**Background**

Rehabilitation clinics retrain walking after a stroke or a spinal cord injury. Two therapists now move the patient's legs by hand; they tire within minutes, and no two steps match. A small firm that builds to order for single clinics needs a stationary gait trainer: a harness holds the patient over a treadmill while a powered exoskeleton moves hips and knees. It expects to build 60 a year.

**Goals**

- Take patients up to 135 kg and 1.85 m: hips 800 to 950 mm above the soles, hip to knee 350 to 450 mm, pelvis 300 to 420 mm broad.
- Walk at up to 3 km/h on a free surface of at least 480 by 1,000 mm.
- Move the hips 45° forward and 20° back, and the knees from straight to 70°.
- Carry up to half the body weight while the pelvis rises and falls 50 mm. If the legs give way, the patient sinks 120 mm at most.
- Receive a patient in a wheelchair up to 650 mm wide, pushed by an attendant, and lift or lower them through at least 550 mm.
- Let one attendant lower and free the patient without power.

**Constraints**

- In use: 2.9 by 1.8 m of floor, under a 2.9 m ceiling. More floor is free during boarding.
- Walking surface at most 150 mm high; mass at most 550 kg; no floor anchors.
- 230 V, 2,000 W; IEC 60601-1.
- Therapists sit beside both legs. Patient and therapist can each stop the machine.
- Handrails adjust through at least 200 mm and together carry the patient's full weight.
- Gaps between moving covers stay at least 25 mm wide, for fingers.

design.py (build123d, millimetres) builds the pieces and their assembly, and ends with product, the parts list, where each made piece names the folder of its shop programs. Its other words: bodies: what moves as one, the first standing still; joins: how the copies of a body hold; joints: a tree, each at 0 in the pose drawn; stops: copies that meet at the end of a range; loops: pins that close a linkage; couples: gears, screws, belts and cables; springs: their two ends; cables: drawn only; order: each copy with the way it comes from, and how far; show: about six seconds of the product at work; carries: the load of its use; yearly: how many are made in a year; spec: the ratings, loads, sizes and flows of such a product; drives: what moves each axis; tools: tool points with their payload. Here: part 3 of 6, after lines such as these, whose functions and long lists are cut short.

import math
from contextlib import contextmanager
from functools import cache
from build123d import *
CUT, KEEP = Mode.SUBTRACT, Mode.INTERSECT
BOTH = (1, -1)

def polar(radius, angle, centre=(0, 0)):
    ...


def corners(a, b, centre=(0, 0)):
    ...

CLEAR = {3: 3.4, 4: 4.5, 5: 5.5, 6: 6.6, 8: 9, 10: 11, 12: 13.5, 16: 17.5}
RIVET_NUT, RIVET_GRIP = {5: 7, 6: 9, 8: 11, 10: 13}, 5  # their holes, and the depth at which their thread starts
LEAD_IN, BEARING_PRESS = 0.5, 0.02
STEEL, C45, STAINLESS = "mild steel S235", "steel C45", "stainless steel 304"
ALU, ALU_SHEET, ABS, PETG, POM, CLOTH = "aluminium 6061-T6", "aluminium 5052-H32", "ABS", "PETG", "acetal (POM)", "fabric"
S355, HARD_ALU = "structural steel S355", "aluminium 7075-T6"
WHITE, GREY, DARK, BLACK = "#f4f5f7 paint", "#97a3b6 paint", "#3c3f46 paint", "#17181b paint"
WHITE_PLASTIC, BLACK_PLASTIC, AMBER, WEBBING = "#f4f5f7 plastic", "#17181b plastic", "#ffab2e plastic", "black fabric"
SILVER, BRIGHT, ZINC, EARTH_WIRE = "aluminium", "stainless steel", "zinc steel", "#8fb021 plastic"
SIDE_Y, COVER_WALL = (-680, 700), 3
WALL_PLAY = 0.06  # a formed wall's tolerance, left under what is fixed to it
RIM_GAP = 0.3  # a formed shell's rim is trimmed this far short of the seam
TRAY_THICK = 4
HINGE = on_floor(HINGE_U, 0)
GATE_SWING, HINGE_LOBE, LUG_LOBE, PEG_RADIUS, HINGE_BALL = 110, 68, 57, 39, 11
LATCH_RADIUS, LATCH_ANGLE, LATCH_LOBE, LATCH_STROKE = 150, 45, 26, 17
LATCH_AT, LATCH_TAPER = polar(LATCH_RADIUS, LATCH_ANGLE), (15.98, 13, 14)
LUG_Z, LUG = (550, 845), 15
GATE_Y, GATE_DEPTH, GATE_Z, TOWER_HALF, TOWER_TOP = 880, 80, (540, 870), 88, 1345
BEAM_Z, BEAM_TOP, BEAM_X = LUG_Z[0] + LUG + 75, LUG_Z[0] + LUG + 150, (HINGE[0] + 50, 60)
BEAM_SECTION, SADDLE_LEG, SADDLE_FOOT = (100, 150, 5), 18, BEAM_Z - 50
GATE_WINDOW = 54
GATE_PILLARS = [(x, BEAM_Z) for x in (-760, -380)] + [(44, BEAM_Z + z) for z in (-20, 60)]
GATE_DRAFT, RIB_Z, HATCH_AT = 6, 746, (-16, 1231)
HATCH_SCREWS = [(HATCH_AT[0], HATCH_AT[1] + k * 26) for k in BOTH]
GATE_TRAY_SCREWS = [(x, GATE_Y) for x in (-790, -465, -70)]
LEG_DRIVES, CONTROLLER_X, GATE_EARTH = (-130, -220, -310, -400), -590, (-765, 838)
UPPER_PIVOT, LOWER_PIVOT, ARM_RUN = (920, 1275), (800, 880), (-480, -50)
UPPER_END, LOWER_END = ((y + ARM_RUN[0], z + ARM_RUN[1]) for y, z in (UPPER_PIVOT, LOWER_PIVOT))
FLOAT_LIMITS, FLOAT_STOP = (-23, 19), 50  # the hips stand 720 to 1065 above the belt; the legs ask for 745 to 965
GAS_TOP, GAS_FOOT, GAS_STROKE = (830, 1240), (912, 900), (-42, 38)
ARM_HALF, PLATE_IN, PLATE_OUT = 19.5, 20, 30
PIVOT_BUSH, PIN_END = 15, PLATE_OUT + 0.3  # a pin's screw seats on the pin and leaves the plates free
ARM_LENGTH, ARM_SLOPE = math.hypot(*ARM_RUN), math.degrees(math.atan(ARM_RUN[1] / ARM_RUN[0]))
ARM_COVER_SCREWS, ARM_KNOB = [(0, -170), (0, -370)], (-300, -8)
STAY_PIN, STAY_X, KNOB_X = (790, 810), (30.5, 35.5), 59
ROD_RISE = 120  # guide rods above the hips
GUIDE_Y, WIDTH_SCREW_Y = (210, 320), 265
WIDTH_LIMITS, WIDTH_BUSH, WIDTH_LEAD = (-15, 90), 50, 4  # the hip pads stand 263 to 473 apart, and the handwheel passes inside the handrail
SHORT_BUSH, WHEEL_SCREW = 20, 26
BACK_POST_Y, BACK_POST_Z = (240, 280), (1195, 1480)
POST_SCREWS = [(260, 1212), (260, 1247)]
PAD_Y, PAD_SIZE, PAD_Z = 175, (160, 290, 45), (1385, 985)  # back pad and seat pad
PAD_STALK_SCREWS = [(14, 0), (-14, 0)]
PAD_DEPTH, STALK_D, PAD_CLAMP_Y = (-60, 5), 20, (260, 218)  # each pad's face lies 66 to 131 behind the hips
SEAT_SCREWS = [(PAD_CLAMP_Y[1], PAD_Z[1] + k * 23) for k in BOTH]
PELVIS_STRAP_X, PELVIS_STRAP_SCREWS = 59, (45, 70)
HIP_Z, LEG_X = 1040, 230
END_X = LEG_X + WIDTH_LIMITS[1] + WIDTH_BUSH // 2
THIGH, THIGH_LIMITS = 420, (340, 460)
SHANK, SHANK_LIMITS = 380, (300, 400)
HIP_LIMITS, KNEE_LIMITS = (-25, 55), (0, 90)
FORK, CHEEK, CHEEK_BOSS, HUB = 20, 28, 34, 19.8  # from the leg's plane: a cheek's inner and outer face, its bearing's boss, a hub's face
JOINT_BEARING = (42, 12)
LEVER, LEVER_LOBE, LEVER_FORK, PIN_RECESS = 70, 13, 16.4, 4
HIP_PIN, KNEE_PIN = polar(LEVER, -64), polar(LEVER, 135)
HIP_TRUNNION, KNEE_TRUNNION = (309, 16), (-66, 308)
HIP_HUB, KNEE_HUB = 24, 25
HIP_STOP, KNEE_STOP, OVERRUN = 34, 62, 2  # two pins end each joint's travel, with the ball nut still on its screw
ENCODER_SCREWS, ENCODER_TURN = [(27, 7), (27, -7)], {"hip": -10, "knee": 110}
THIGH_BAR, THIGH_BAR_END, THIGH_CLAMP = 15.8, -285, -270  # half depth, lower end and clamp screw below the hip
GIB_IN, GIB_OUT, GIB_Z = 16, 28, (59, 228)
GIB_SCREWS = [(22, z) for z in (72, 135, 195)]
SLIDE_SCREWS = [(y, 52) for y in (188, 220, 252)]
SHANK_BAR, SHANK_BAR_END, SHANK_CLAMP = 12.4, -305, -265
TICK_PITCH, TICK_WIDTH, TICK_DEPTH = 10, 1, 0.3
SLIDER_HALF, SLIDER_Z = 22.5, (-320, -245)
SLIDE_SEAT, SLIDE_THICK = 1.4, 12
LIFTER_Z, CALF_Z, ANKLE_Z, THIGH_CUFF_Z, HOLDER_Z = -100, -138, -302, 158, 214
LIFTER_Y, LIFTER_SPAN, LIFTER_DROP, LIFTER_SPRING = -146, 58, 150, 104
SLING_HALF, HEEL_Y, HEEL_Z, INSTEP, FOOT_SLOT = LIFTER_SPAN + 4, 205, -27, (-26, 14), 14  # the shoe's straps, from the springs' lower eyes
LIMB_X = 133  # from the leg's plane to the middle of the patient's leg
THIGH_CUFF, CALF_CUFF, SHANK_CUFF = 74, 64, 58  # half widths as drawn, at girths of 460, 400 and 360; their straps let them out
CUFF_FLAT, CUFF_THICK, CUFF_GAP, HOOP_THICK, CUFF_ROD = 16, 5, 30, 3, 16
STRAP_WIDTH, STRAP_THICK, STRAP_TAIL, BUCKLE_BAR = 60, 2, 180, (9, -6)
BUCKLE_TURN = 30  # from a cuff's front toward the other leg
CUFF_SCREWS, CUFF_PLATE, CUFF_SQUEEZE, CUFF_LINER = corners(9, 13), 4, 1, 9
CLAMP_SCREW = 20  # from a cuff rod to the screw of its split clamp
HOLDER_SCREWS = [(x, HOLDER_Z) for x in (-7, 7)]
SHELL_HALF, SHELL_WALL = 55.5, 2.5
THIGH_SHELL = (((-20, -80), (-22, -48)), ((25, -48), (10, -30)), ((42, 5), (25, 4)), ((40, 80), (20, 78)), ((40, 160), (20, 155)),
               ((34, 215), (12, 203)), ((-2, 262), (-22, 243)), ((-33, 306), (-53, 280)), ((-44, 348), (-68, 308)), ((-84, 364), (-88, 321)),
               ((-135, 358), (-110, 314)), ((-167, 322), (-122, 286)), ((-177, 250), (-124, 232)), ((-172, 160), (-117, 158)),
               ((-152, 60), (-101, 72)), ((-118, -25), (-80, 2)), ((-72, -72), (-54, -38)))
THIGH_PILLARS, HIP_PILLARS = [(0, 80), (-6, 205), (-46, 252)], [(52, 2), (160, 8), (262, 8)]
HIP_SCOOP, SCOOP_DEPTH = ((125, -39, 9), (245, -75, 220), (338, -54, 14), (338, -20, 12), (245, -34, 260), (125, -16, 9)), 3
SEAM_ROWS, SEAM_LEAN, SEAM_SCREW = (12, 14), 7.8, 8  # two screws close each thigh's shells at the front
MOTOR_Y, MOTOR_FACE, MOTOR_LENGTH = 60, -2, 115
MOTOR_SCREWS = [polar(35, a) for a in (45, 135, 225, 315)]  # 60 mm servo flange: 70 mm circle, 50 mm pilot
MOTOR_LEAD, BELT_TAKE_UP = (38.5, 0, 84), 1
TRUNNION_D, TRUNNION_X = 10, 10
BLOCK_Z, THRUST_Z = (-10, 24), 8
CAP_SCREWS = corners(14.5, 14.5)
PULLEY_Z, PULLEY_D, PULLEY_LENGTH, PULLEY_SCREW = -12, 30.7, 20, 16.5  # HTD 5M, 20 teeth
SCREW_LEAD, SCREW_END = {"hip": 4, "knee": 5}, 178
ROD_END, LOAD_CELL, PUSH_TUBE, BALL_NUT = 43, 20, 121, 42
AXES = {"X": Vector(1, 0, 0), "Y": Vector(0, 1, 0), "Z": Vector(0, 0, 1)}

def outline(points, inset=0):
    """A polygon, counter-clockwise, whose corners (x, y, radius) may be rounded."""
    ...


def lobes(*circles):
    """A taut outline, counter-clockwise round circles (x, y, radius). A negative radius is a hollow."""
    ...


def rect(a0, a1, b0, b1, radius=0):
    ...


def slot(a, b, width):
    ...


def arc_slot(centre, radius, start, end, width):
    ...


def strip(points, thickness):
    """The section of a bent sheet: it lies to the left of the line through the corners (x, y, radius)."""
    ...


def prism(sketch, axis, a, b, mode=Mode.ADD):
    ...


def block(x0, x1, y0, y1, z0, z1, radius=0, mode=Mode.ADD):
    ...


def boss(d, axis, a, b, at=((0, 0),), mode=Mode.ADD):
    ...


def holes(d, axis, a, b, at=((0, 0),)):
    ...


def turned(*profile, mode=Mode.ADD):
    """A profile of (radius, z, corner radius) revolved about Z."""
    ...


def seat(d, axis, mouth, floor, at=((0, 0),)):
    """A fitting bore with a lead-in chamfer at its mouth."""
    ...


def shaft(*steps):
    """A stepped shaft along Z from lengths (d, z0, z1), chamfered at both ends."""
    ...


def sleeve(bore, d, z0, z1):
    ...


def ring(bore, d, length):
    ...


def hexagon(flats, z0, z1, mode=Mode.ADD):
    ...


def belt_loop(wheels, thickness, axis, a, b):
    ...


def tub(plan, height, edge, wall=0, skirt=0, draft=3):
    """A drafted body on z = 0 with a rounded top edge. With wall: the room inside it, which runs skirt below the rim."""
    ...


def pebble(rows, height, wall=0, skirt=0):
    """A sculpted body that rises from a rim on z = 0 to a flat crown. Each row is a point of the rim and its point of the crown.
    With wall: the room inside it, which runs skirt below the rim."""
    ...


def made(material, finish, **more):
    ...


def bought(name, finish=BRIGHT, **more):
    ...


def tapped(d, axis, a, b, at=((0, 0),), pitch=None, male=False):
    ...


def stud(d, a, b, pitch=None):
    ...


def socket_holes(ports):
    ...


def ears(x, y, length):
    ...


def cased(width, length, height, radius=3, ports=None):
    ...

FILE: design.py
def gate_lug(*ear):
    y = GATE_Y - HINGE[1] + 46
    prism(lobes((0, 0, LUG_LOBE), *ear, (46, y, 10), (-46, y, 10)), "Z", 0, LUG)
    seat(25, "Z", LUG, 0)


@made(STEEL, WHITE)
def make_lower_gate_lug():
    with BuildPart() as p:
        gate_lug()
        holes(16, "Z", 0, LUG, [(0, PEG_RADIUS)])
    return p.part


@made(STEEL, WHITE)
def make_upper_gate_lug():
    with BuildPart() as p:
        gate_lug((*LATCH_AT, LATCH_LOBE), (86, 180, -30))
        holes(24, "Z", 0, LUG, [LATCH_AT])
    return p.part


@made(STAINLESS, BRIGHT)
def make_hinge_pin():
    """Slips through the lug and the bearing's ball by hand. Its screw draws the ball against the lug."""
    with BuildPart() as p:
        shaft((24.97, -19.5, LUG), (34, LUG, LUG + 5))
        holes(8, "Z", -19.5, 0)
    return p.part


INDEX_PLUNGER = "index plunger M24 x 1.5 with hardened, tapered 16 mm pin, free of play, sprung, with position sensor 24 V"


@bought(INDEX_PLUNGER, ZINC, grams=120, threads=stud(24, 0, -14, 1.5))
def make_latch_body():
    with BuildPart() as p:
        boss(24, "Z", -14, 0)
        hexagon(27, 0, 32)
        holes(16.01, "Z", -14, 32)
        holes(19.1, "Z", 3.6, 8 + LATCH_STROKE)
    return p.part


@bought(INDEX_PLUNGER, BLACK_PLASTIC, grams=130)
def make_latch_pin():
    (wide, narrow, depth), mouth = LATCH_TAPER, -LUG - 1
    with BuildPart() as p:
        shaft((wide, 0, 4), (19, 4, 8), (wide, 8, 32.5), (36, 32.5, 54))
        turned((0, mouth - depth), (narrow / 2, mouth - depth), (wide / 2, mouth), (wide / 2, 2), (0, 2))
    return p.part


@made(S355, WHITE)
def make_tower_cheek():
    """Sits astride the beam and is welded to its top and down both webs."""
    (low, high), (width, _, wall) = FLOAT_LIMITS, BEAM_SECTION
    front, rear = (GATE_Y - k * (width / 2 + SADDLE_LEG) for k in BOTH)
    with BuildPart() as p:
        prism(lobes((front + 8, SADDLE_FOOT + 8, 8), (rear - 8, SADDLE_FOOT + 8, 8), (*UPPER_PIVOT, 26), (*LOWER_PIVOT, 26), (*STAY_PIN, 14), (front - 15, 778, -15)), "X", -5, 5)
        prism(rect(GATE_Y - width / 2 - 0.5, GATE_Y + width / 2 + 0.5, 0, BEAM_TOP, 2 * wall), "X", -5, 5, CUT)
        holes(16, "X", -5, 5, [UPPER_PIVOT, LOWER_PIVOT])
        holes(10, "X", -5, 5, [GAS_FOOT])
        holes(8, "X", -5, 5, [STAY_PIN])
        prism(outline([(826, 792, 15), (905, 792, 15), (905, 858, 15), (866, 858, 15), (826, 826, 15)]), "X", -5, 5, CUT)  # the left leg's cables cross here
        prism(arc_slot(LOWER_PIVOT, FLOAT_STOP, 0.3 - high, -low - 0.3, 16.6), "X", -5, 5, CUT)
    return p.part


@made(STEEL, ZINC)
def make_gate_tray():
    with BuildPart() as p:
        block(-805, -55, GATE_Y - 68, GATE_Y + 68, 0, TRAY_THICK, 5)
        holes(CLEAR[5], "Z", 0, TRAY_THICK, GATE_TRAY_SCREWS)
        holes(4, "Z", 0, TRAY_THICK, [p for x in (*LEG_DRIVES, CONTROLLER_X) for p in ears(x, GATE_Y, 110)] + [GATE_EARTH])
    return p.part


# Every socket faces up, so that each plug is pulled with the drives screwed down.
LEG_DRIVE_PORTS = {name: (kind, "+Z", x, y, 50) for name, kind, x, y in (
    ("motor", "power", 0, -2), ("feedback", "signal", 0, -24), ("supply in", "power", 0, 21), ("supply out", "power", 0, 44), ("bus in", "signal", -12, -44), ("bus out", "signal", 12, -44))}
CONTROLLER_PORTS = {"stop board": ("signal", "-X", -85, -30, 38), "console": ("signal", "-X", -85, 0, 38), "base bus": ("signal", "-X", -85, 30, 38), "drive bus": ("signal", "+Z", 70, -15, 50),
                    "latch": ("signal", "+Z", -60, -30, 50), "left leg": ("signal", "+Z", 10, -30, 50), "right leg": ("signal", "+Z", 50, -44, 50)}


@bought("servo drive 48 V, 20 A rated, 40 A peak, CAN, safe torque off", DARK, grams=450)
def make_leg_drive():
    return cased(45, 110, 50, ports=LEG_DRIVE_PORTS)


@bought("motion controller 24 V 15 W with four CAN ports, Ethernet and watchdog output", SILVER, grams=900)
def make_motion_controller():
    return cased(170, 110, 50, ports=CONTROLLER_PORTS)


def gate_cover_body(k, wall=0, skirt=0):
    """Formed along Z; x is the gate's x for the front cover (k = 1) and its opposite for the rear one, y the height."""
    x0, (z0, z1) = BEAM_X[0] - 60, GATE_Z
    plan = [(x0, z0, 36), (TOWER_HALF, z0, 40), (TOWER_HALF, TOWER_TOP, 40), (-TOWER_HALF, TOWER_TOP, 40), (-TOWER_HALF, z1, 40), (x0, z1, 36)]
    return tub([(k * x, z, r) for x, z, r in plan][::k], GATE_DEPTH - 2, 20, wall, skirt, draft=GATE_DRAFT)


def gate_openings():
    """The windows of both arms, and the corner that passes the latch."""
    corner = rect(BEAM_X[0] - 20, HINGE[0] + LATCH_AT[0] + LATCH_LOBE + 5, LUG_Z[1] - 5, GATE_Z[1] + 20, 10)
    return [(opening, GATE_DEPTH) for opening in (rect(-24, 24, 1180, TOWER_TOP + 20, 10), rect(-GATE_WINDOW, GATE_WINDOW, 790, 995, 10), corner)]


def tower_flank(k):
    """The tower's left face on the front cover (k = 1) or the rear one: x runs to the rear from the seam, y up."""
    return facing((*polar(1, -k * GATE_DRAFT), 0), TOWER_HALF, GATE_Y, 0, x=(*polar(1, 90 - k * GATE_DRAFT), 0))


@made(ALU_SHEET, WHITE)
def make_tower_hatch():
    """Covers the hole through which the gas spring's eye is oiled."""
    with BuildPart() as p:
        prism(slot(*HATCH_SCREWS, 22), "Z", 0, 1.5)
        holes(CLEAR[5], "Z", 0, 1.5, HATCH_SCREWS)
    return p.part


@made(ABS, WHITE_PLASTIC)
def make_tower_rib():
    """Half of the bead that runs aslant across the tower's foot."""
    with BuildPart() as p:
        prism(outline([(-0.5, -5), (-0.5, 6), (-56, 56, 1), (-56, 45, 3)]), "Z", 0, 3)
    return p.part


def gate_cover(k, openings):
    with BuildPart() as p:
        add(gate_cover_body(k))
        add(gate_cover_body(k, COVER_WALL, 1), mode=CUT)
        split(bisect_by=Plane.XY.offset(RIM_GAP))
        block(k * (BEAM_X[0] + 10), k * (BEAM_X[0] - 100), 0, TOWER_TOP, -1, GATE_DEPTH, mode=CUT)
        for sketch, depth in openings:
            prism(sketch, "Z", -1, depth, CUT)
        holes(CLEAR[5], "Z", 60, GATE_DEPTH, [(k * x, z) for x, z in GATE_PILLARS])
        if k > 0:
            flank = facing("-Y", 0, GATE_Y, 0, x="+X").inverse() * tower_flank(1)
            for at, d in [(at, RIVET_NUT[5]) for at in HATCH_SCREWS] + [(HATCH_AT, 16)]:
                with Locations(flank * Pos(*at)):
                    Hole(d / 2, 5)
    return p.part

@made(ABS, WHITE_PLASTIC)
def make_front_gate_cover():
    return gate_cover(1, gate_openings())


@made(ABS, WHITE_PLASTIC)
def make_rear_gate_cover():
    return gate_cover(-1, [])


@made(PETG, WHITE_PLASTIC)
def make_pivot_cowl():
    """Shields the lower arm's pivot from the side."""
    with BuildPart() as p:
        prism(outline([(0, -105), (95, 0, 62), (0, 105)]), "Z", 0, 20)
        chamfer(p.faces().sort_by(Axis.Z)[-1].edges().sort_by(Axis.X)[1:], 5)
    return p.part


# ---------------------------------------------------------------- Parallelogram

@made(ALU, WHITE)
def make_upper_arm():
    y, z = UPPER_PIVOT
    gas = GAS_TOP[0]
    with BuildPart() as p:
        prism(lobes((y, z, 20), (535, z - 90, 110), (*UPPER_END, 20), (535, z - 90, -70), (gas - 36, z - 32, -12), (*GAS_TOP, 13), (gas + 36, z - 32, -12)), "X", -ARM_HALF, ARM_HALF)
        block(-6.1, 6.1, gas - 40, gas + 40, z - 60, z - 20, mode=CUT)
        for s in BOTH:
            seat(20, "X", s * ARM_HALF, -s * ARM_HALF, [UPPER_PIVOT, UPPER_END])
        seat(10, "X", ARM_HALF, -ARM_HALF, [GAS_TOP])
    return p.part


@made(ALU, WHITE)
def make_lower_arm():
    """Lies along -y from its pivot on the tower."""
    tail = polar(FLOAT_STOP, -ARM_SLOPE)
    with BuildPart() as p:
        prism(lobes((0, 0, 24), (-ARM_LENGTH, 0, 24), (0, 0, 24), (*tail, 16)), "X", -ARM_HALF, ARM_HALF)
        prism([slot((a, 0), (b, 0), 24) for a, b in ((-140, -100), (-265, -200))], "X", -ARM_HALF, ARM_HALF, CUT)
        for s in BOTH:
            seat(20, "X", s * ARM_HALF, -s * ARM_HALF, [(0, 0), (-ARM_LENGTH, 0)])
        seat(16, "X", ARM_HALF, -ARM_HALF, [tail])
        holes(8, "X", -ARM_HALF, ARM_HALF, [ARM_KNOB])
        holes(5, "Z", 10, 24, ARM_COVER_SCREWS)
    return p.part


@made(ALU_SHEET, WHITE)
def make_arm_cover():
    """A duct for the legs' cables on each side of the lower arm."""
    with BuildPart() as p:
        prism(strip([(58, -55), (58, 26, 8), (-58, 26, 8), (-58, -55)], 2), "Y", -415, -125)
        prism(outline([(-125, 30), (-415, 30), (-415, -22, 10), (-330, -55, 60), (-210, -55, 60), (-125, -22, 10)]), "X", -60, 60, KEEP)
        holes(CLEAR[5], "Z", 20, 30, ARM_COVER_SCREWS)
        holes(23, "X", 50, 60, [ARM_KNOB])
    return p.part


def knob_from_stay_pin(lift):
    """Where the star knob lies, seen from the stay's pin, with the float at the given angle."""
    knob = (Pos(0, *LOWER_PIVOT) * Rot(ARM_SLOPE - lift, 0, 0) * Pos(0, *ARM_KNOB)).position
    return knob - Vector(0, *STAY_PIN)


@made(STAINLESS, BRIGHT)
def make_float_stay():
    """The star knob clamps it to the lower arm and so locks the pelvis at any height"""
    near, far = (knob_from_stay_pin(end).length for end in FLOAT_LIMITS)
    with BuildPart() as p:
        prism(slot((0, 0), (0, far + 3), 24), "X", *STAY_X)
        prism(slot((0, near - 2), (0, far + 2), 8.2), "X", *STAY_X, CUT)
        holes(10, "X", *STAY_X)
    return p.part


@bought("low-head shoulder screw 10 x 6, M8", "blackened steel", material=STEEL, threads=stud(8, 0, -9))
def make_stay_screw():
    with BuildPart() as p:
        shaft((8, -9, 0), (9.96, 0, 6), (16, 6, 11))
        hexagon(5, 7, 11, CUT)
    return p.part


@made(ALU, SILVER)
def make_stay_boss():
    return ring(8.5, 22, STAY_X[0] - ARM_HALF)


@made(ALU, SILVER)
def make_knob_spacer():
    return ring(8.5, 22, KNOB_X - STAY_X[1])


@bought("star knob 63 with stud M8 x 55", BLACK_PLASTIC, grams=70, threads=stud(8, 0, -55))
def make_star_knob():
    with BuildPart() as p:
        shaft((8, -55, 0), (24, 0, 18))
        prism(lobes(*[(*polar(34 if k % 2 else 23, 30 * k), -8 if k % 2 else 8.5) for k in range(12)]), "Z", 16, 32)
    return p.part


@bought("plain bush 16 x 20 x 15", "bronze", material="phosphor bronze")
def make_pivot_bush():
    return ring(16.02, 20, PIVOT_BUSH)


@made(STAINLESS, BRIGHT)
def make_pivot_pin():
    with BuildPart() as p:
        shaft((15.97, -PIN_END, PLATE_OUT), (24, PLATE_OUT, PLATE_OUT + 4))
        holes(8, "Z", -PIN_END, -10)
    return p.part


FLOAT_SPRING = "gas spring 14/28, 2200 N at mid stroke, 80 mm stroke"
GAS_LENGTH = math.dist(GAS_TOP, GAS_FOOT)


@bought(FLOAT_SPRING, BLACK, grams=520)
def make_float_cylinder():
    with BuildPart() as p:
        boss(20, "X", -ARM_HALF, ARM_HALF)
        shaft((14, 6, 16), (28, 16, 250))
        holes(10.05, "X", -20, 20)
        holes(24.1, "Z", 180 + GAS_STROKE[0], 192 + GAS_STROKE[1])
        holes(14.1, "Z", 192, 250)
    return p.part


@bought(FLOAT_SPRING, "chrome", grams=200)
def make_float_piston():
    with BuildPart() as p:
        shaft((24, 180, 192), (14, 192, GAS_LENGTH - 30), (10, GAS_LENGTH - 30, GAS_LENGTH - 7))
        boss(20, "X", -6, 6, [(0, GAS_LENGTH)])
        holes(10.05, "X", -6, 6, [(0, GAS_LENGTH)])
    return p.part


# ---------------------------------------------------------------- Pelvis frame

@made(ALU, WHITE)
def make_pelvis_plate():
    z = HIP_Z + ROD_RISE
    with BuildPart() as p:
        prism(lobes((*LOWER_END, 24), (384, 1100, -30), (*UPPER_END, 24), (250, 1250, 14), (GUIDE_Y[0], z, 28), (202, PAD_Z[1] - 8, 20)), "X", -5, 5)
        prism(outline([(312, 900, 12), (322, 1110, 14), (218, 1110, 14), (250, 985, 30)]), "X", -5, 5, CUT)
        holes(16, "X", -5, 5, [UPPER_END, LOWER_END])
        holes(25, "X", -5, 5, [(y, z) for y in GUIDE_Y])
        holes(19, "X", -5, 5, [(WIDTH_SCREW_Y, z)])
        holes(CLEAR[8], "X", -5, 5, POST_SCREWS + SEAT_SCREWS + [(PAD_CLAMP_Y[1], PAD_Z[1])])
    return p.part


def post_groove():
    return slot((PAD_CLAMP_Y[0], 1290), (PAD_CLAMP_Y[0], 1360), 10)


def stalk_guide(y, z):
    """The bore in which a pad's stalk slides, and the thread of its clamp lever."""
    seat(STALK_D, "Y", y - 20, y + 20, [(0, z)])
    holes(8, "X", 0, PLATE_IN, [(y, z)])


@made(ALU, WHITE)
def make_back_post():
    with BuildPart() as p:
        block(-PLATE_IN, PLATE_IN, *BACK_POST_Y, *BACK_POST_Z)
        holes(8, "X", -PLATE_IN, PLATE_IN, POST_SCREWS)
        stalk_guide(PAD_CLAMP_Y[0], PAD_Z[0])
        prism(post_groove(), "X", PLATE_IN - 3, PLATE_IN, CUT)
    return p.part


@made(ALU, SILVER)
def make_seat_guide():
    y, z = PAD_CLAMP_Y[1], PAD_Z[1]
    with BuildPart() as p:
        block(-PLATE_IN, PLATE_IN, y - 20, y + 20, z - 35, z + 35)
        holes(8, "X", -PLATE_IN, PLATE_IN, SEAT_SCREWS)
        stalk_guide(y, z)
    return p.part


def stalk_groove(clamp_y):
    """Takes the lever's tip, keeps the pad upright and ends its travel."""
    return slot((0, clamp_y - PAD_Y - PAD_DEPTH[1] + 0.1), (0, clamp_y - PAD_Y - PAD_DEPTH[0] - 0.1), 8.2)


def stalk(clamp_y):
    with BuildPart() as p:
        shaft((39, 0, 14), (STALK_D - 0.05, 14, clamp_y - PAD_Y - PAD_DEPTH[0] + 20))
        prism(stalk_groove(clamp_y), "X", STALK_D / 2 - 3, STALK_D, CUT)
        holes(6, "Z", 0, 14, PAD_STALK_SCREWS)
    return p.part


@made(STAINLESS, BRIGHT)
def make_pad_stalk():
    return stalk(PAD_CLAMP_Y[0])


@made(STAINLESS, BRIGHT)
def make_seat_stalk():
    return stalk(PAD_CLAMP_Y[1])


@made(CLOTH, WEBBING)
def make_pelvis_strap():
    """One of the two that are buckled round the patient's pelvis. It hangs doubled through its half of the buckle"""
    with BuildPart() as p:
        prism(strip([(25, -8), (-300, -8, 4), (-300, 0, 4), (85, 0)][::-1], 2), "X", -20, 20)
        holes(CLEAR[5], "Z", -2, 0, [(0, y) for y in PELVIS_STRAP_SCREWS])
    return p.part


@bought("half of a quick-release buckle clip with adjuster for 40 mm webbing", BLACK_PLASTIC, material="PA6", grams=14)
def make_pelvis_buckle():
    with BuildPart() as p:
        block(-25, 25, -335, -291, -6, -2, 5)
        block(-20.5, 20.5, -302, -296, -6, -2, mode=CUT)
        block(-14, 14, -328, -312, -6, -2, 3, CUT)
    return p.part


def pad_plan():
    a, b = PAD_SIZE[0] / 2, PAD_SIZE[1] / 2
    return [(-a, -b, 60), (a, -b, 60), (a, b, 60), (-a, b, 60)]


@made(ALU_SHEET, WHITE)
def make_pad_plate():
    with BuildPart() as p:
        prism(outline(pad_plan()), "Z", 0, 4)
        holes(CLEAR[6], "Z", 0, 4, PAD_STALK_SCREWS)
        holes(5, "Z", 0, 4, [(s * PELVIS_STRAP_X, y) for s in BOTH for y in PELVIS_STRAP_SCREWS])
    return p.part


@made("foam", BLACK_PLASTIC)
def make_back_pad():
    """Self-skinning foam."""
    with BuildPart() as p:
        add(tub(pad_plan(), PAD_SIZE[2], 25))
        turned((0, 0), (24, 0), (22, 5), (0, 5), mode=CUT)
    return p.part


@bought(f"ground guide shaft 25 h6 x {2 * END_X}, hollow, ends tapped M8", "chrome", grams=1640, threads=tapped(8, "Z", END_X, END_X - 20) + tapped(8, "Z", -END_X, 20 - END_X))
def make_width_rod():
    with BuildPart() as p:
        shaft((24.99, -END_X, END_X))
        for s in BOTH:
            holes(8, "Z", s * END_X, s * (END_X - 20))
    return p.part


@bought("slit clamp collar 25 x 45 x 15", SILVER, grams=45)
def make_rod_collar():
    return ring(24.99, 45, 15)


@made(ALU, SILVER)
def make_width_slide():
    (y0, z), (y1, _) = SLIDE_SCREWS[0], SLIDE_SCREWS[-1]
    front, rear, low, top = GUIDE_Y[0] - 35, GUIDE_Y[1] + 25, ROD_RISE - 24, ROD_RISE + 24
    with BuildPart() as p:
        prism(outline([(front, z - 14, 4), (y1 + 13, z - 14, 4), (y1 + 13, low, 10), (rear, low, 12), (rear, top, 12), (front, top, 12)]), "X", -FORK, FORK)
        seat(30, "X", FORK, -FORK, [(y, ROD_RISE) for y in GUIDE_Y])
        seat(24, "X", FORK, -FORK, [(WIDTH_SCREW_Y, ROD_RISE)])
        holes(8, "X", -FORK, FORK, SLIDE_SCREWS)
        holes(8, "Y", front, GUIDE_Y[0], [(0, ROD_RISE)])
        for s in BOTH:
            holes(4, "X", s * FORK, s * 6, [(WIDTH_SCREW_Y + k * 18, ROD_RISE) for k in BOTH])
    return p.part


@bought("plain bush 25 x 30 x 50", "bronze", material="phosphor bronze")
def make_width_bush():
    return ring(25.06, 30, WIDTH_BUSH)


@bought("plain bush 25 x 30 x 20", "bronze", material="phosphor bronze")
def make_short_width_bush():
    return ring(25.06, 30, SHORT_BUSH)


WIDTH_SCREW = "lead screw Tr16 x 4, right and left hand, with two flange nuts"


@bought(WIDTH_SCREW, grams=1000)
def make_width_screw():
    with BuildPart() as p:
        shaft((9.96, -END_X - 10, 0.1 - END_X), (16, 0.1 - END_X, END_X - 0.1), (9.96, END_X - 0.1, END_X + 42))
        block(4, 6, -5, 5, END_X + 23, END_X + 42, mode=CUT)
    return p.part


@bought(WIDTH_SCREW, "bronze", grams=85)
def make_width_nut():
    with BuildPart() as p:
        shaft((23.96, -30, 0), (46, 0, 2.5))
        holes(16.1, "Z", -30, 6)
        holes(CLEAR[4], "Z", 0, 6, [(18, 0), (-18, 0)])
    return p.part


@made(ALU, WHITE)
def make_end_plate():
    with BuildPart() as p:
        prism(slot((GUIDE_Y[0], 0), (GUIDE_Y[1], 0), 44), "X", -5, 5)
        holes(CLEAR[8], "X", -5, 5, [(y, 0) for y in GUIDE_Y])
        holes(14, "X", -5, 5, [(WIDTH_SCREW_Y, 0)])
    return p.part


@bought("plain bush 10 x 14 x 10", "bronze", material="phosphor bronze")
def make_end_bush():
    return ring(10.02, 14, 10)


@bought("flat spoked handwheel 80 with handle, bore 10", BLACK_PLASTIC, grams=120, threads=tapped(5, "X", 13, 4, [(0, WHEEL_SCREW)]))
def make_handwheel():
    with BuildPart() as p:
        boss(26, "Z", 0, 34)
        turned((28, 3, 5), (40, 3, 5), (40, 15, 5), (28, 15, 5))
        prism([slot(polar(8, a), polar(32, a), 9) for a in (60, 180, 300)], "Z", 6, 12)
        boss(6, "Z", 10, 16, [(-34, 0)])
        with Locations((-34, 0, 16)):
            Cone(6, 9, 40, align=(Align.CENTER, Align.CENTER, Align.MIN))
        holes(10, "Z", 0, 32)
        holes(5, "X", 0, 13, [(0, WHEEL_SCREW)])
    return p.part


# ---------------------------------------------------------------- Ball-screw actuator

LEG_SERVO = "servo motor 48 V 660 W 17 A, 1.27 N m, 5000 rpm, 60 mm flange, multi-turn encoder, moulded-on hybrid lead"
BALL_SCREW = {joint: f"ball screw 16 x {lead} with wipered nut and machined end" for joint, lead in SCREW_LEAD.items()}
SCREW_TAIL = PULLEY_Z - PULLEY_LENGTH + 0.5
THRUST_PAIR = "paired angular contact bearings 7001 DB 2RS, 12 x 28 x 16"


def motor_slots(at, width):
    return [slot(*[(x, y + MOTOR_Y + k * BELT_TAKE_UP) for k in BOTH], width) for x, y in at]


@made(C45, ZINC)
def make_screw_block():
    """Steel, for the trunnions' seats. The motor slides on it to tension the belt."""
    back, front = BLOCK_Z
    with BuildPart() as p:
        block(-HUB, HUB, -20, 20, back, front, 3)
        prism(outline([(HUB, 0), (HUB, 23, 6), (30, 28, 3), (30, 92, 4), (-30, 92, 4), (-30, 28, 3), (-HUB, 23, 6), (-HUB, 0)]), "Z", back, MOTOR_FACE)
        holes(17, "Z", back, front)
        holes(23, "Z", THRUST_Z - 1, front)
        seat(28 - BEARING_PRESS, "Z", front, THRUST_Z)
        prism(motor_slots([(0, 0)], 50.05) + motor_slots(MOTOR_SCREWS, CLEAR[5]), "Z", back, MOTOR_FACE, CUT)
        holes(4, "Z", front - 12, front, CAP_SCREWS)
        for s in BOTH:
            seat(TRUNNION_D, "X", s * HUB, 0)
    return p.part


@made(STAINLESS, BRIGHT)
def make_nut_strip():
    ends = [(0, y) for _, y in MOTOR_SCREWS[::2]]
    with BuildPart() as p:
        prism(slot(*ends, 10.5), "Z", -4, 0)
        holes(5, "Z", -4, 0, ends)
    return p.part


@made(STAINLESS, BRIGHT)
def make_bearing_cap():
    with BuildPart() as p:
        block(-19.5, 19.5, -19.5, 19.5, 0, 3, 3)
        holes(23, "Z", 0, 3)
        holes(CLEAR[4], "Z", 0, 3, CAP_SCREWS)
    return p.part


@made(STAINLESS, BRIGHT)
def make_screw_spacer():
    return ring(12.1, 16, THRUST_Z - PULLEY_Z)


@made(ALU, SILVER)
def make_push_tube():
    """Takes the ball nut's M26 x 1.5 nose at one end and the load cell's M10 stud at the other."""
    with BuildPart() as p:
        turned((13, 0), (15.5, 0), (16, 0.5), (16, 22), (13, 28), (13, PUSH_TUBE - 0.5), (12.5, PUSH_TUBE), (5, PUSH_TUBE),
               (5, PUSH_TUBE - 14), (9, PUSH_TUBE - 14), (9, 18), (13, 18))
    return p.part


@bought(THRUST_PAIR, grams=28)
def make_thrust_outer_ring():
    return ring(20.1, 28, 16)


@bought(THRUST_PAIR, grams=16)
def make_thrust_inner_ring():
    return ring(12, 20, 16)


def ball_screw():
    with BuildPart() as p:
        shaft((12, SCREW_TAIL, BLOCK_Z[1]), (16, BLOCK_Z[1], SCREW_END))
        block(5.5, 7, -4, 4, SCREW_TAIL, PULLEY_Z - 12, mode=CUT)
        holes(6, "Z", SCREW_TAIL, -16)
    return p.part


def ball_nut():
    with BuildPart() as p:
        shaft((32, -BALL_NUT, 0), (26, 0, 12))
        holes(16.1, "Z", -BALL_NUT, 12)
    return p.part


@bought(BALL_SCREW["hip"], grams=270, threads=tapped(6, "Z", SCREW_TAIL, -16))
def make_hip_ball_screw():
    return ball_screw()


@bought(BALL_SCREW["hip"], grams=190, threads=stud(26, 0, 12, 1.5))
def make_hip_ball_nut():
    return ball_nut()


@bought(BALL_SCREW["knee"], grams=270, threads=tapped(6, "Z", SCREW_TAIL, -16))
def make_knee_ball_screw():
    return ball_screw()


@bought(BALL_SCREW["knee"], grams=190, threads=stud(26, 0, 12, 1.5))
def make_knee_ball_nut():
    return ball_nut()


@bought("in-line load cell 5 kN with M10 studs and 24 V amplifier", grams=80, threads=stud(10, 0, -12) + stud(10, LOAD_CELL, LOAD_CELL + 12))
def make_load_cell():
    with BuildPart() as p:
        shaft((10, -12, 0), (26, 0, LOAD_CELL), (10, LOAD_CELL, LOAD_CELL + 12))
    return p.part


@bought("rod end ISO 12240-4 series K, 10 mm bore, female M10", grams=70, threads=tapped(10, "Z", -ROD_END, -ROD_END + 18))
def make_rod_end():
    with BuildPart() as p:
        boss(28, "X", -5.25, 5.25)
        boss(15, "X", -7, 7)
        turned((0, -ROD_END), (9.5, -ROD_END), (9.5, -36.5), (7.5, -35), (7.5, -15), (5, -12), (0, -12))
        holes(10.04, "X", -7, 7)
        holes(10, "Z", -ROD_END, -ROD_END + 18)
    return p.part


@bought(LEG_SERVO, BLACK, grams=1050)
def make_leg_motor():
    with BuildPart() as p:
        block(-30, 30, -30, 30, 0, MOTOR_LENGTH, 4)
        prism([rect(x * 19, x * 31, y * 19, y * 31) for x, y in corners(1, 1)], "Z", 8, MOTOR_LENGTH, CUT)
        boss(49.97, "Z", -3, 0)
        block(20, 46, -9, 9, MOTOR_LEAD[2], 110, 2)
        holes(CLEAR[5], "Z", 0, 8, MOTOR_SCREWS)
        holes(14.1, "Z", -3, 10)
        holes(30.1, "Z", 10, 85)
    return p.part


@bought(LEG_SERVO, grams=300)
def make_leg_rotor():
    with BuildPart() as p:
        shaft((14, -30, 10.05), (30, 10.05, 84.95))
        block(6.5, 8, -4, 4, -30, -20, mode=CUT)
    return p.part


def small_pulley(bore, flange):
    # Without its teeth
    with BuildPart() as p:
        r = PULLEY_D / 2
        rim = [(flange, 0), (flange, 1), (r, 1), (r, 12), (flange, 12), (flange, 13)] if flange else [(r, 0), (r, 13)]
        turned((bore / 2, 0), *rim, (12.5, 13), (12.5, PULLEY_LENGTH), (bore / 2, PULLEY_LENGTH))
        holes(4, "X", 0, 13, [(0, PULLEY_SCREW)])
    return p.part


@bought("timing pulley HTD 5M, 20 teeth, bore 12", SILVER, grams=30, threads=tapped(4, "X", 12.5, 5.5, [(0, PULLEY_SCREW)]))
def make_screw_pulley():
    return small_pulley(12, 17.5)


@bought("timing pulley HTD 5M, 20 teeth, bore 14, without flanges", SILVER, grams=28, threads=tapped(4, "X", 12.5, 6.5, [(0, PULLEY_SCREW)]))
def make_motor_pulley():
    return small_pulley(14, 0)


@bought("toothed belt HTD 220-5M-10", "black rubber", material="rubber", grams=9)
def make_actuator_belt():
    with BuildPart() as p:
        belt_loop([(0, 0, PULLEY_D / 2), (0, MOTOR_Y, PULLEY_D / 2)], 1.7, "Z", PULLEY_Z - 11.5, PULLEY_Z - 1.5)
    return p.part


# ---------------------------------------------------------------- Hip, thigh and shank

@bought("BEARING 6004")
def make_joint_outer_ring():
    return ring(27.6, *JOINT_BEARING)


@bought("BEARING 6004")
def make_joint_inner_ring():
    return ring(20, 27, JOINT_BEARING[1])


@bought("plain bush 10 x 14 x 8", "bronze", material="phosphor bronze")
def make_trunnion_bush():
    return ring(TRUNNION_D + 0.04, TRUNNION_D + 4, 8)


@bought("MAGNET 6x3")
def make_encoder_magnet():
    with BuildPart() as p:
        boss(6, "Z", 0, 3)
    return p.part


ENCODER_PORTS = {a: ("sensor", (*polar(1, a), 0), *polar(14.5, a), 6) for a in (-50, 0, 50)}


@bought("absolute magnetic encoder 16 bit, 24 V, CAN, with three bus sockets", BLACK_PLASTIC, grams=20)
def make_joint_encoder():
    with BuildPart() as p:
        prism(lobes((0, 0, 20), (*ENCODER_SCREWS[1], 4), (*ENCODER_SCREWS[0], 4)), "Z", 0, 2)
        boss(28, "Z", 2, 10)
        holes(CLEAR[3], "Z", 0, 2, ENCODER_SCREWS)
        socket_holes(ENCODER_PORTS)
    return p.part


@made(STAINLESS, BRIGHT)
def make_joint_shaft():
    end = FORK + JOINT_BEARING[1]
    with BuildPart() as p:
        shaft((20.01, -end, -FORK), (24.04, -FORK, FORK), (20.01, FORK, end))
        chamfer(p.edges().filter_by(GeomType.CIRCLE).group_by(SortBy.RADIUS)[-1], LEAD_IN)
        holes(6.1, "Z", end - 3, end)
    return p.part


def stop_pin(hub, angle):
    return polar(hub + 5.5, angle)


def flank_pin(hub, lever_pin, turn, along, k):
    """The stop pin that the lever's flank on the side k meets squarely, this far from the joint, when the lever has turned by turn."""
    taper = math.asin((hub - LEVER_LOBE) / LEVER)
    aside = (hub + 5 - along * math.sin(taper)) / math.cos(taper)
    return polar(math.hypot(along, aside), math.degrees(math.atan2(*lever_pin[::-1]) + k * math.atan2(aside, along)) + turn)


# Flexion, then extension
HIP_STOP_PINS = [stop_pin(HIP_HUB, HIP_STOP), flank_pin(HIP_HUB, HIP_PIN, OVERRUN / 2 - HIP_LIMITS[0], 50, 1)]
KNEE_STOP_PINS = [stop_pin(KNEE_HUB, KNEE_STOP), flank_pin(KNEE_HUB, KNEE_PIN, KNEE_LIMITS[0] - OVERRUN / 2, 44, -1)]


def stop_lug(hub, pin_angle, swing):
    """The hollow and the tooth, counter-clockwise, with which a hub meets its stop pin squarely just past the given swing."""
    k = int(math.copysign(1, swing))
    angle = pin_angle - swing + k * (0.5 - OVERRUN)
    return [(*stop_pin(hub, angle - k * math.degrees(6.8 / (hub + 5.5))), 1.5), (*stop_pin(hub, angle), -5.25)][::k]


def encoder_place(joint, s):
    return facing(toward(s), s * CHEEK_BOSS, 0, 0, x=(0, *polar(1, ENCODER_TURN[joint])))


def cheek(joint, s, shape, trunnion, pins, pillars, screws, size):
    """One side of a joint's fork, with the seats of the joint bearing, the stop pins and the actuator's trunnion."""
    inner, outer = s * FORK, s * CHEEK_BOSS
    with BuildPart() as p:
        prism(shape, "X", inner, outer)
        prism((rect(-400, 400, -400, 400) - Face(Wire.make_circle(40))).face(), "X", s * CHEEK, outer, CUT)
        holes(36, "X", inner, outer)
        seat(JOINT_BEARING[0] - BEARING_PRESS, "X", inner, s * (FORK + JOINT_BEARING[1]))
        seat(TRUNNION_D + 4, "X", inner, outer, [trunnion])
        seat(10, "X", inner, outer, pins)
        holes(CLEAR[size], "X", inner, outer, screws)
        holes(4, "X", inner, outer, pillars)
        with Locations(encoder_place(joint, s)), Locations(*ENCODER_SCREWS):
            Hole(1.5, 9)
    return p.part


def hip_cheek(s):
    shape = lobes((0, 0, 26), (*HIP_STOP_PINS[1], 12), (*HIP_TRUNNION, 17), (*SLIDE_SCREWS[-1], 14), (*SLIDE_SCREWS[0], 14))
    return cheek("hip", s, shape, HIP_TRUNNION, HIP_STOP_PINS, HIP_PILLARS, SLIDE_SCREWS, 8)


def thigh_cheek(s):
    shape = lobes((0, 0, GIB_OUT), (GIB_OUT - 12, 201, 12), (*KNEE_TRUNNION, 14), (-GIB_OUT - 40, 185, -40))
    return cheek("knee", s, shape, KNEE_TRUNNION, KNEE_STOP_PINS, THIGH_PILLARS, [(k * y, z) for y, z in GIB_SCREWS for k in BOTH], 5)


@made(ALU, SILVER)
def make_left_hip_cheek():
    return hip_cheek(1)


@made(ALU, SILVER)
def make_right_hip_cheek():
    return hip_cheek(-1)


@made(ALU, SILVER)
def make_left_thigh_cheek():
    return thigh_cheek(1)


@made(ALU, SILVER)
def make_right_thigh_cheek():
    return thigh_cheek(-1)


def lever_eye(at):
    """The bore of the rod end's pin, with recesses for its head and washer."""
    holes(10, "X", -HUB, HUB, [at])
    for s in BOTH:
        holes(16, "X", s * HUB, s * (HUB - PIN_RECESS), [at])


@made(STAINLESS, BRIGHT)
def make_lever_pin():
    half = HUB - PIN_RECESS
    with BuildPart() as p:
        shaft((9.98, 0.05 - half, half), (15, half, half + 3))
        holes(5, "Z", -half, 12 - half)
    return p.part


@made(ALU, SILVER)
def make_thigh_bar():
    """Hip hub, lever and the inner member of the telescoping thigh."""
    half, end = THIGH_BAR, THIGH_BAR_END
    with BuildPart() as p:
        hub = [(0, 0, HIP_HUB), *stop_lug(HIP_HUB, HIP_STOP, -HIP_LIMITS[1]), (0, 0, HIP_HUB)]
        prism(lobes(*hub, (-half - 12, -36, -12), (3 - half, end + 3, 3), (half - 3, end + 3, 3), (half + 10, -90, -10), (*HIP_PIN, LEVER_LOBE)), "X", -HUB, HUB)
        prism([slot((0, z), (0, z - 50), 16) for z in (-112, -192)], "X", -HUB, HUB, CUT)
        prism(slot((0, -36), (0, -100), LEVER_FORK), "Y", half, 50, CUT)
        seat(24, "X", HUB, -HUB)
        lever_eye(HIP_PIN)
        holes(6, "Y", -HIP_HUB, 0)
        holes(8, "Y", -half, half, [(0, THIGH_CLAMP)])
    return p.part


def gib(k):
    block(-FORK, FORK, k * GIB_IN, k * GIB_OUT, *GIB_Z)
    for s in BOTH:
        holes(5, "X", s * FORK, s * 8.5, [(k * y, z) for y, z in GIB_SCREWS])


@made(ALU, SILVER)
def make_front_gib():
    with BuildPart() as p:
        gib(-1)
    return p.part


def ticks(low, top, x):
    """A length scale: the ends (x, z) of each tick. Every second one is long."""
    return [((x, z), (x + (4 if k % 2 else 7), z)) for k, z in enumerate(range(low, top + 1, TICK_PITCH))]


THIGH_TICKS = ticks(*(length + THIGH_CLAMP for length in THIGH_LIMITS), 10)
SHANK_TICKS = ticks(*(SLIDER_Z[1] + SHANK - length for length in SHANK_LIMITS[::-1]), -3.5)


def length_slot():
    """Takes the length clamp and ends the thigh's travel."""
    short, long = (length + THIGH_CLAMP for length in THIGH_LIMITS)
    return slot((0, short + 0.2), (0, long - 0.2), 8.4)


@made(ALU, SILVER)
def make_rear_gib():
    with BuildPart() as p:
        gib(1)
        prism(length_slot(), "Y", GIB_IN, GIB_OUT, CUT)
        prism([slot(*tick, TICK_WIDTH) for tick in THIGH_TICKS], "Y", GIB_OUT - TICK_DEPTH, GIB_OUT, CUT)
        with Locations(*[Plane((x, GIB_IN, z), z_dir=(0, -1, 0)) for x, z in HOLDER_SCREWS]):
            CounterSinkHole(CLEAR[5] / 2, 5.6, 12, 90)
    return p.part


@made("rubber", "black rubber")
def make_knee_stop():
    """Cushions the knee's lever as the leg swings straight, ahead of the stop pin"""
    with BuildPart() as p:
        block(-19, 19, -GIB_OUT, -GIB_IN - 4, GIB_Z[0] - 8, GIB_Z[0], 1)
    return p.part


def knee_fork():
    return slot((0, 33), (0, 80), LEVER_FORK)


@made(ALU, SILVER)
def make_shank_bar():
    """Knee hub, lever and the inner member of the telescoping shank."""
    half, end = SHANK_BAR, SHANK_BAR_END
    top, low = (SHANK_CLAMP + SHANK - length for length in SHANK_LIMITS)
    with BuildPart() as p:
        hub = [*stop_lug(KNEE_HUB, KNEE_STOP, KNEE_LIMITS[1]), (0, 0, KNEE_HUB)]
        prism(lobes(*hub, (*KNEE_PIN, LEVER_LOBE), (-half - 30, -48, -30), (3 - half, end + 3, 3), (half - 3, end + 3, 3), (half + 12, -42, -12)), "X", -HUB, HUB)
        prism(knee_fork(), "Y", -70, 20, CUT)
        for s in BOTH:
            block(s * half, s * HUB, -20, 20, end, -50, mode=CUT)
            prism([rect(-20, 20, z - 12.1, z + 12.1) for z in (LIFTER_Z, CALF_Z)], "X", s * (half - SLIDE_SEAT), s * half, CUT)
            prism(slot((0, top - 0.2), (0, low + 0.2), 8.4), "X", s * (half - 3), s * half, CUT)
        seat(24, "X", HUB, -HUB)
        lever_eye(KNEE_PIN)
        holes(8, "X", -HUB, HUB, [(0, LIFTER_Z), (0, CALF_Z)])
        holes(6, "Y", 0, KNEE_HUB)
        prism([slot(*tick, TICK_WIDTH) for tick in SHANK_TICKS], "Y", -half, TICK_DEPTH - half, CUT)
    return p.part


@made(ALU, SILVER)
def make_shank_slider():
    with BuildPart() as p:
        prism(rect(-18, 18, *SLIDER_Z, 3), "X", -SLIDER_HALF, SLIDER_HALF)
        block(-12.5, 12.5, -12.5, 12.5, *SLIDER_Z, mode=CUT)
        for s in BOTH:
            prism(rect(-20, 20, ANKLE_Z - 12.1, ANKLE_Z + 12.1), "X", s * (SLIDER_HALF - SLIDE_SEAT), s * SLIDER_HALF, CUT)
        holes(8, "X", -SLIDER_HALF, SLIDER_HALF, [(0, ANKLE_Z)])
        holes(8, "X", -SLIDER_HALF, SLIDER_HALF, [(0, SHANK_CLAMP)])
    return p.part


def clamp_lever(d, length):
    with BuildPart() as p:
        turned((0, -length), (d / 2, -length), (d / 2, 0), (d, 0), (d, 10), (d + 1, 12), (d + 1, 26, 3), (0, 26))
        prism(lobes((4, 19, 5), (7.5 * d, 32, 4)), "Y", -4.5, 4.5)
    return p.part


@bought("adjustable clamp lever M8 x 25", BLACK_PLASTIC, grams=55, threads=stud(8, 0, -25))
def make_length_lever():
    return clamp_lever(8, 25)


@bought("adjustable clamp lever M8 x 25 with brass tip", BLACK_PLASTIC, grams=55, threads=stud(8, 0, -25))
def make_width_lever():
    return clamp_lever(8, 25)


@bought("adjustable clamp lever M8 x 20", BLACK_PLASTIC, grams=52, threads=stud(8, 0, -20))
def make_slide_lever():
    return clamp_lever(8, 20)


@bought("adjustable clamp lever M6 x 28", BLACK_PLASTIC, grams=32, threads=stud(6, 0, -28))
def make_rod_lever():
    return clamp_lever(6, 28)


@bought("knurled thumb screw M8 x 16", BLACK_PLASTIC, grams=22, threads=stud(8, 0, -16))
def make_shank_knob():
    with BuildPart() as p:
        turned((0, -16), (4, -16), (4, 0), (7, 0), (7, 18), (12, 20), (12, 30, 2), (0, 30))
    return p.part


# ---------------------------------------------------------------- Cuffs and foot lifters

def split_clamp(y, z, half):
    """Bore, slit and screw hole for a cuff rod that runs along X."""
    holes(CUFF_ROD, "X", -half, half, [(y, z)])
    block(-half, half, y, y + 40, z - 2.1, z + 2.1, mode=CUT)
    holes(6, "Z", z, z + 15, [(0, y + CLAMP_SCREW)])
    holes(CLEAR[6], "Z", z - 15, z, [(0, y + CLAMP_SCREW)])


@made(HARD_ALU, SILVER)
def make_cuff_slide():
    half = SLIDE_THICK / 2
    with BuildPart() as p:
        prism(outline([(29, -15, 3), (29, 15, 3), (-14, 15, 8), (-24, 12, 10), (-158, 12, 10), (-158, -12, 10), (-24, -12, 10), (-14, -15, 8)]), "X", -half, half)
        prism(slot((-146, 0), (-44, 0), 8.4), "X", -half, half, CUT)
        split_clamp(0, 0, half)
    return p.part


def rod_behind(cuff):
    return cuff + HOOP_THICK + CUFF_ROD / 2


@made(ALU, SILVER)
def make_thigh_cuff_holder():
    """Cranked, so that it passes over the length lever and, on the shortest thigh, under the hip unit."""
    y, z = rod_behind(THIGH_CUFF), THIGH_CUFF_Z
    with BuildPart() as p:
        prism(outline([(GIB_OUT, HOLDER_Z - 14), (y - 15, HOLDER_Z - 14, 8), (y - 15, z - 15, 8), (y + 29, z - 15, 3), (y + 29, z + 15, 3),
                       (y + 11, z + 15, 8), (y - 15, HOLDER_Z + 15, 10), (GIB_OUT, HOLDER_Z + 15)]), "X", -12, 12)
        split_clamp(y, z, 12)
        holes(5, "Y", GIB_OUT, GIB_OUT + 17, HOLDER_SCREWS)
    return p.part


@made(S355, "chrome")
def make_cuff_rod():
    with BuildPart() as p:
        shaft((CUFF_ROD - 0.04, 0, 195))
    return p.part


@made(ALU, SILVER)
def make_lifter_rod():
    with BuildPart() as p:
        shaft((30, -3, 0), (CUFF_ROD - 0.04, 0, 240))
    return p.part


def hoop(half):
    r = half - CUFF_FLAT + HOOP_THICK
    top, corner = half + HOOP_THICK, CUFF_FLAT + r * math.tan(math.radians(30))
    tip = polar(corner - CUFF_FLAT + 6, -60, (corner, top))
    with BuildPart() as p:
        prism(strip([tip, (corner, top, r), (-corner, top, r), (-tip[0], tip[1])], HOOP_THICK), "Z", -18, 18)
        holes(CLEAR[4], "Y", half, top, CUFF_SCREWS)
    return p.part


@made(S355, "chrome")
def make_thigh_hoop():
    return hoop(THIGH_CUFF)


@made(S355, "chrome")
def make_calf_hoop():
    return hoop(CALF_CUFF)


@made(S355, "chrome")
def make_shank_hoop():
    return hoop(SHANK_CUFF)


def cuff_plate_plan(rim=0):
    a, b = CUFF_FLAT - 1 + rim, 25 + rim
    return [(x, y, 8 + rim) for x, y in ((-a, -b), (a, -b), (a, b), (-a, b))]


@made(STAINLESS, BRIGHT)
def make_cuff_plate():
    """Four screws through hoop and cloth draw it onto their spacers, and end 1 mm inside it"""
    with BuildPart() as p:
        prism(outline(cuff_plate_plan()), "Y", -CUFF_PLATE, 0)
        holes(4, "Y", -CUFF_PLATE, 0, CUFF_SCREWS)
    return p.part


@bought("spacer sleeve 4.3 x 7 x 4", material=STAINLESS)
def make_cuff_spacer():
    return ring(4.3, 7, CUFF_THICK - CUFF_SQUEEZE)


@made("foam", BLACK_PLASTIC)
def make_cuff_liner():
    """Self-skinning foam that covers the cuff plate's face and edges"""
    with BuildPart() as p:
        add(tub(cuff_plate_plan(7), CUFF_LINER, 5))
        extrude(outline(cuff_plate_plan(0.3)), CUFF_PLATE - CUFF_SQUEEZE, taper=3, mode=CUT)
    return p.part


def band(a, b, r, z0, z1, gap, screws=()):
    """A padded band that is open at the front, where straps and buckles close it."""
    with BuildPart() as p:
        prism(strip([(gap / 2, -b), (a, -b, r), (a, b, r), (-a, b, r), (-a, -b, r), (-gap / 2, -b)], CUFF_THICK), "Z", z0, z1)
        if screws:
            holes(7, "Y", 0, b, screws)
    return p.part


def cuff_band(half, top):
    return band(half, half, half - CUFF_FLAT, -45, top, CUFF_GAP, CUFF_SCREWS)


@made(CLOTH, WEBBING)
def make_thigh_cuff():
    return cuff_band(THIGH_CUFF, 60)


@made(CLOTH, WEBBING)
def make_calf_cuff():
    return cuff_band(CALF_CUFF, 35)


@made(CLOTH, WEBBING)
def make_shank_cuff():
    return cuff_band(SHANK_CUFF, 35)

def buckle_place(half):
    """On the inner wing of a left cuff: x points out of the band, y along it toward the front."""
    return Pos(-CUFF_FLAT, -CUFF_FLAT) * Rot(0, 0, -90 - BUCKLE_TURN) * Pos(half - CUFF_FLAT - 0.3, 0)


def closing_strap(half, *tail):
    """Sewn to a cuff's outer wing, it crosses the opening, turns round the buckle's bar and comes back under its ratchet. Its free end runs through the corners of tail."""
    (x, y), r = BUCKLE_BAR, 4 + STRAP_THICK
    at = lambda *p: tuple((buckle_place(half) * Pos(*p)).position)[:2]
    into = at(x - r, y - r)
    lift_off = (into[0] + (into[1] + half) / math.tan(math.radians(BUCKLE_TURN)), -half, 15)
    with BuildPart() as p:
        prism(strip([(half, 8 - CUFF_FLAT), (half, -half, half - CUFF_FLAT), lift_off, (*into, r), (*at(x + r, y - r), r), (*at(x + r, 24), 10), *tail], STRAP_THICK),
              "Z", -STRAP_WIDTH / 2, STRAP_WIDTH / 2)
    return p.part


def loose_strap(half):
    """Its hook and loop takes on the cuff's front, and its free end stands out past the shank."""
    y = -half - 2 * STRAP_THICK - 0.1
    return closing_strap(half, (0, y, 10), (80, y, 30), (STRAP_TAIL, y - 58))


def laid_strap(half):
    """Its free end lies folded on the cuff, held by its hook and loop."""
    y, t = -half - 2 * STRAP_THICK - 0.1, STRAP_THICK
    return closing_strap(half, (0, y, 10), (60, y, t), (60, y - 2 * t, t), (0, y - 2 * t, 2 * t), (0, y - 6 * t, 2 * t), (60, y - 6 * t))


@made(CLOTH, WEBBING)
def make_cuff_strap():
    return loose_strap(SHANK_CUFF)


@made(CLOTH, WEBBING)
def make_calf_strap():
    return loose_strap(CALF_CUFF)


@made(CLOTH, WEBBING)
def make_left_calf_strap():
    return laid_strap(CALF_CUFF)


@made(CLOTH, WEBBING)
def make_thigh_strap():
    """Its free end is laid round the shell."""
    near, far = THIGH_CUFF, 2 * LIMB_X - THIGH_CUFF
    return closing_strap(THIGH_CUFF, (near, -95, 25), (near, -181, 40), (far, -181, 40), (far, 14))


@made(CLOTH, WEBBING)
def make_left_thigh_strap():
    return laid_strap(THIGH_CUFF)


@bought("ratchet buckle clip for 60 mm webbing, 1.5 kN", BLACK_PLASTIC, material="PA6", grams=18)
def make_cuff_buckle():
    (x, _), half = BUCKLE_BAR, STRAP_WIDTH / 2 + 1
    jaw = x + 4 + STRAP_THICK - 0.3
    with BuildPart() as p:
        prism(rect(-20, 20, -38, 38, 7), "X", 0, 3)
        prism(rect(3, 20, -half, half), "X", 0, 3, CUT)  # the strap's way in
        prism([rect(-14, 17, k * half, k * (half + 3)) for k in BOTH], "X", 3, jaw + 3)
        prism(rect(-9, 14, -half, half), "X", jaw, jaw + 3)
        boss(8, "Z", -half, half, [BUCKLE_BAR])
    return p.part


LIFTER_HALF = CUFF_ROD / 2 + 2.1


@made(CLOTH, WEBBING)
def make_lifter_strap():
    r = LIFTER_HALF
    with BuildPart() as p:
        prism(strip([(r, 12 - LIFTER_DROP), (r, r, r), (-r, r, r), (-r, -70)], 2), "X", -12.5, 12.5)
    return p.part


@bought("cam buckle for 25 mm webbing", BLACK_PLASTIC, material="PA6", grams=8)
def make_lifter_buckle():
    with BuildPart() as p:
        block(-15, 15, -LIFTER_HALF - 2, LIFTER_HALF + 2, -40, -12, 2)
        block(-13, 13, -LIFTER_HALF, LIFTER_HALF, -40, -12, mode=CUT)
        block(-13, 13, 2 - LIFTER_HALF, LIFTER_HALF - 2, -15, -12)
    return p.part


@bought("sew-on eye tab for 25 mm webbing", BLACK_PLASTIC, material="PA6", grams=2)
def make_spring_eye():
    with BuildPart() as p:
        prism(lobes((0, 0, 6), (9.5, 14, 3), (9.5, 33, 3), (-9.5, 33, 3), (-9.5, 14, 3)), "Y", -1, 1)
        holes(7, "Y", -1, 1, [(0, 0.5)])
    return p.part


@bought("extension spring 2 x 20 x 106 with crossed hooks", material=STAINLESS, grams=52)
def make_lifter_spring():
    with BuildPart() as p:
        sleeve(15.6, 20.4, 14 - LIFTER_SPRING, -14)
        add(Solid.make_torus(10, 1, Plane((0, 0, -10), x_dir=(0, *polar(1, -30)), z_dir=(1, 0, 0)), major_angle=170))
        add(Solid.make_torus(10, 1, Plane((0, 0, 10 - LIFTER_SPRING), x_dir=Plane.XZ.from_local_coords(polar(1, 30)), z_dir=(0, 1, 0)), major_angle=170))
    return p.part


@made(CLOTH, WEBBING)
def make_toe_sling():
    x = SLING_HALF
    with BuildPart() as p:
        prism(strip([(-x, -12), (-x, -62, 24), (x, -62, 24), (x, -12)], 3), "Y", -45, 45)
        prism(outline([(-45, -65), (45, -65), (45, -36), (14, -12), (-14, -12), (-45, -36)]), "X", -x, x, KEEP)
    return p.part


def foot_strap(start, end):
    """Half of a strap round the shoe: sewn to the sling's side, and drawn back through the buckle that sets its length."""
    x, turn = SLING_HALF, FOOT_SLOT - 2
    with BuildPart() as p:
        prism(strip([(x - 22, end + 8), (turn, end + 8, 4), (turn, end, 4), (x, end, 28), (x, start)], STRAP_THICK), "Z", -12.5, 12.5)
    return p.part


@made(CLOTH, WEBBING)
def make_heel_strap():
    """Keeps the sling from slipping off the toes."""
    return foot_strap(-10, HEEL_Y)


@made(CLOTH, WEBBING)
def make_instep_strap():
    """Closes the sling over the shoe, and keeps it from slipping back."""
    return foot_strap(-40, INSTEP[1])


@bought("side-release buckle clip with two adjusters for 25 mm webbing", BLACK_PLASTIC, material="PA6", grams=7)
def make_foot_buckle():
    # Its two halves as one, shut
    with BuildPart() as p:
        prism(rect(-FOOT_SLOT - 8, FOOT_SLOT + 8, -16, 16, 4), "Y", 2, 6)
        prism(rect(-9, 9, -16, 16, 2), "Y", 6, 10)
        prism([rect(k * (FOOT_SLOT - 3), k * (FOOT_SLOT + 1.8), -13, 13) for k in BOTH], "Y", 2, 6, CUT)
    return p.part


# ---------------------------------------------------------------- Leg shells, formed along Z; x and y are the leg's y and z

def scoop(plan, wall=0):
    """The shallow hollow with sloped sides in a shell's crown. With wall: the same inside the shell."""
    with BuildPart() as p:
        extrude(Plane.XY.offset(SHELL_HALF + 1 - wall) * outline(plan, -wall * math.tan(math.pi / 8)), -SCOOP_DEPTH - 1, taper=45)
    return p.part


def shell_room(rows, s, skirt=1, hollow=None):
    room = pebble(rows, SHELL_HALF, SHELL_WALL, skirt)
    room = room.cut(scoop(hollow, SHELL_WALL)) if hollow else room
    return room if s > 0 else room.mirror(Plane.XY)


@cache
def leg_shell(rows, hollow):
    with BuildPart() as p:
        add(pebble(rows, SHELL_HALF))
        if hollow:
            add(scoop(hollow), mode=CUT)
        add(shell_room(rows, 1, hollow=hollow), mode=CUT)
        split(bisect_by=Plane.XY.offset(RIM_GAP))
    return p.part


def seam_places():
    """Places on the thigh shells' front seam, in the leg's frame: z points out, x across the seam."""
    rim = Edge.make_spline([Vector(0, *row[0]) for row in THIGH_SHELL], periodic=True, parameters=list(range(len(THIGH_SHELL) + 1)))
    spots = [Vector(0, *THIGH_SHELL[row][0]) for row in SEAM_ROWS]
    return [Location(Plane(spot, x_dir=AXES["X"], z_dir=rim.tangent_at(spot).cross(AXES["X"]))) for spot in spots]


SEAM_SCREW_PLACE = Rot(0, -SEAM_LEAN, 0) * Pos(-SEAM_SCREW, 0)


@made(ABS, WHITE_PLASTIC)
def make_seam_lug():
    """Bonded in one thigh shell; the other is screwed to it."""
    ridge = (0, -SHELL_WALL - WALL_PLAY)
    eaves = [polar(14, a, ridge) for a in (-SEAM_LEAN, 180 + SEAM_LEAN)]
    with BuildPart() as p:
        prism(strip([eaves[0], ridge, eaves[1]], 8), "Y", -5, 5)
        with Locations(SEAM_SCREW_PLACE):
            Hole(2, 15)
    return p.part
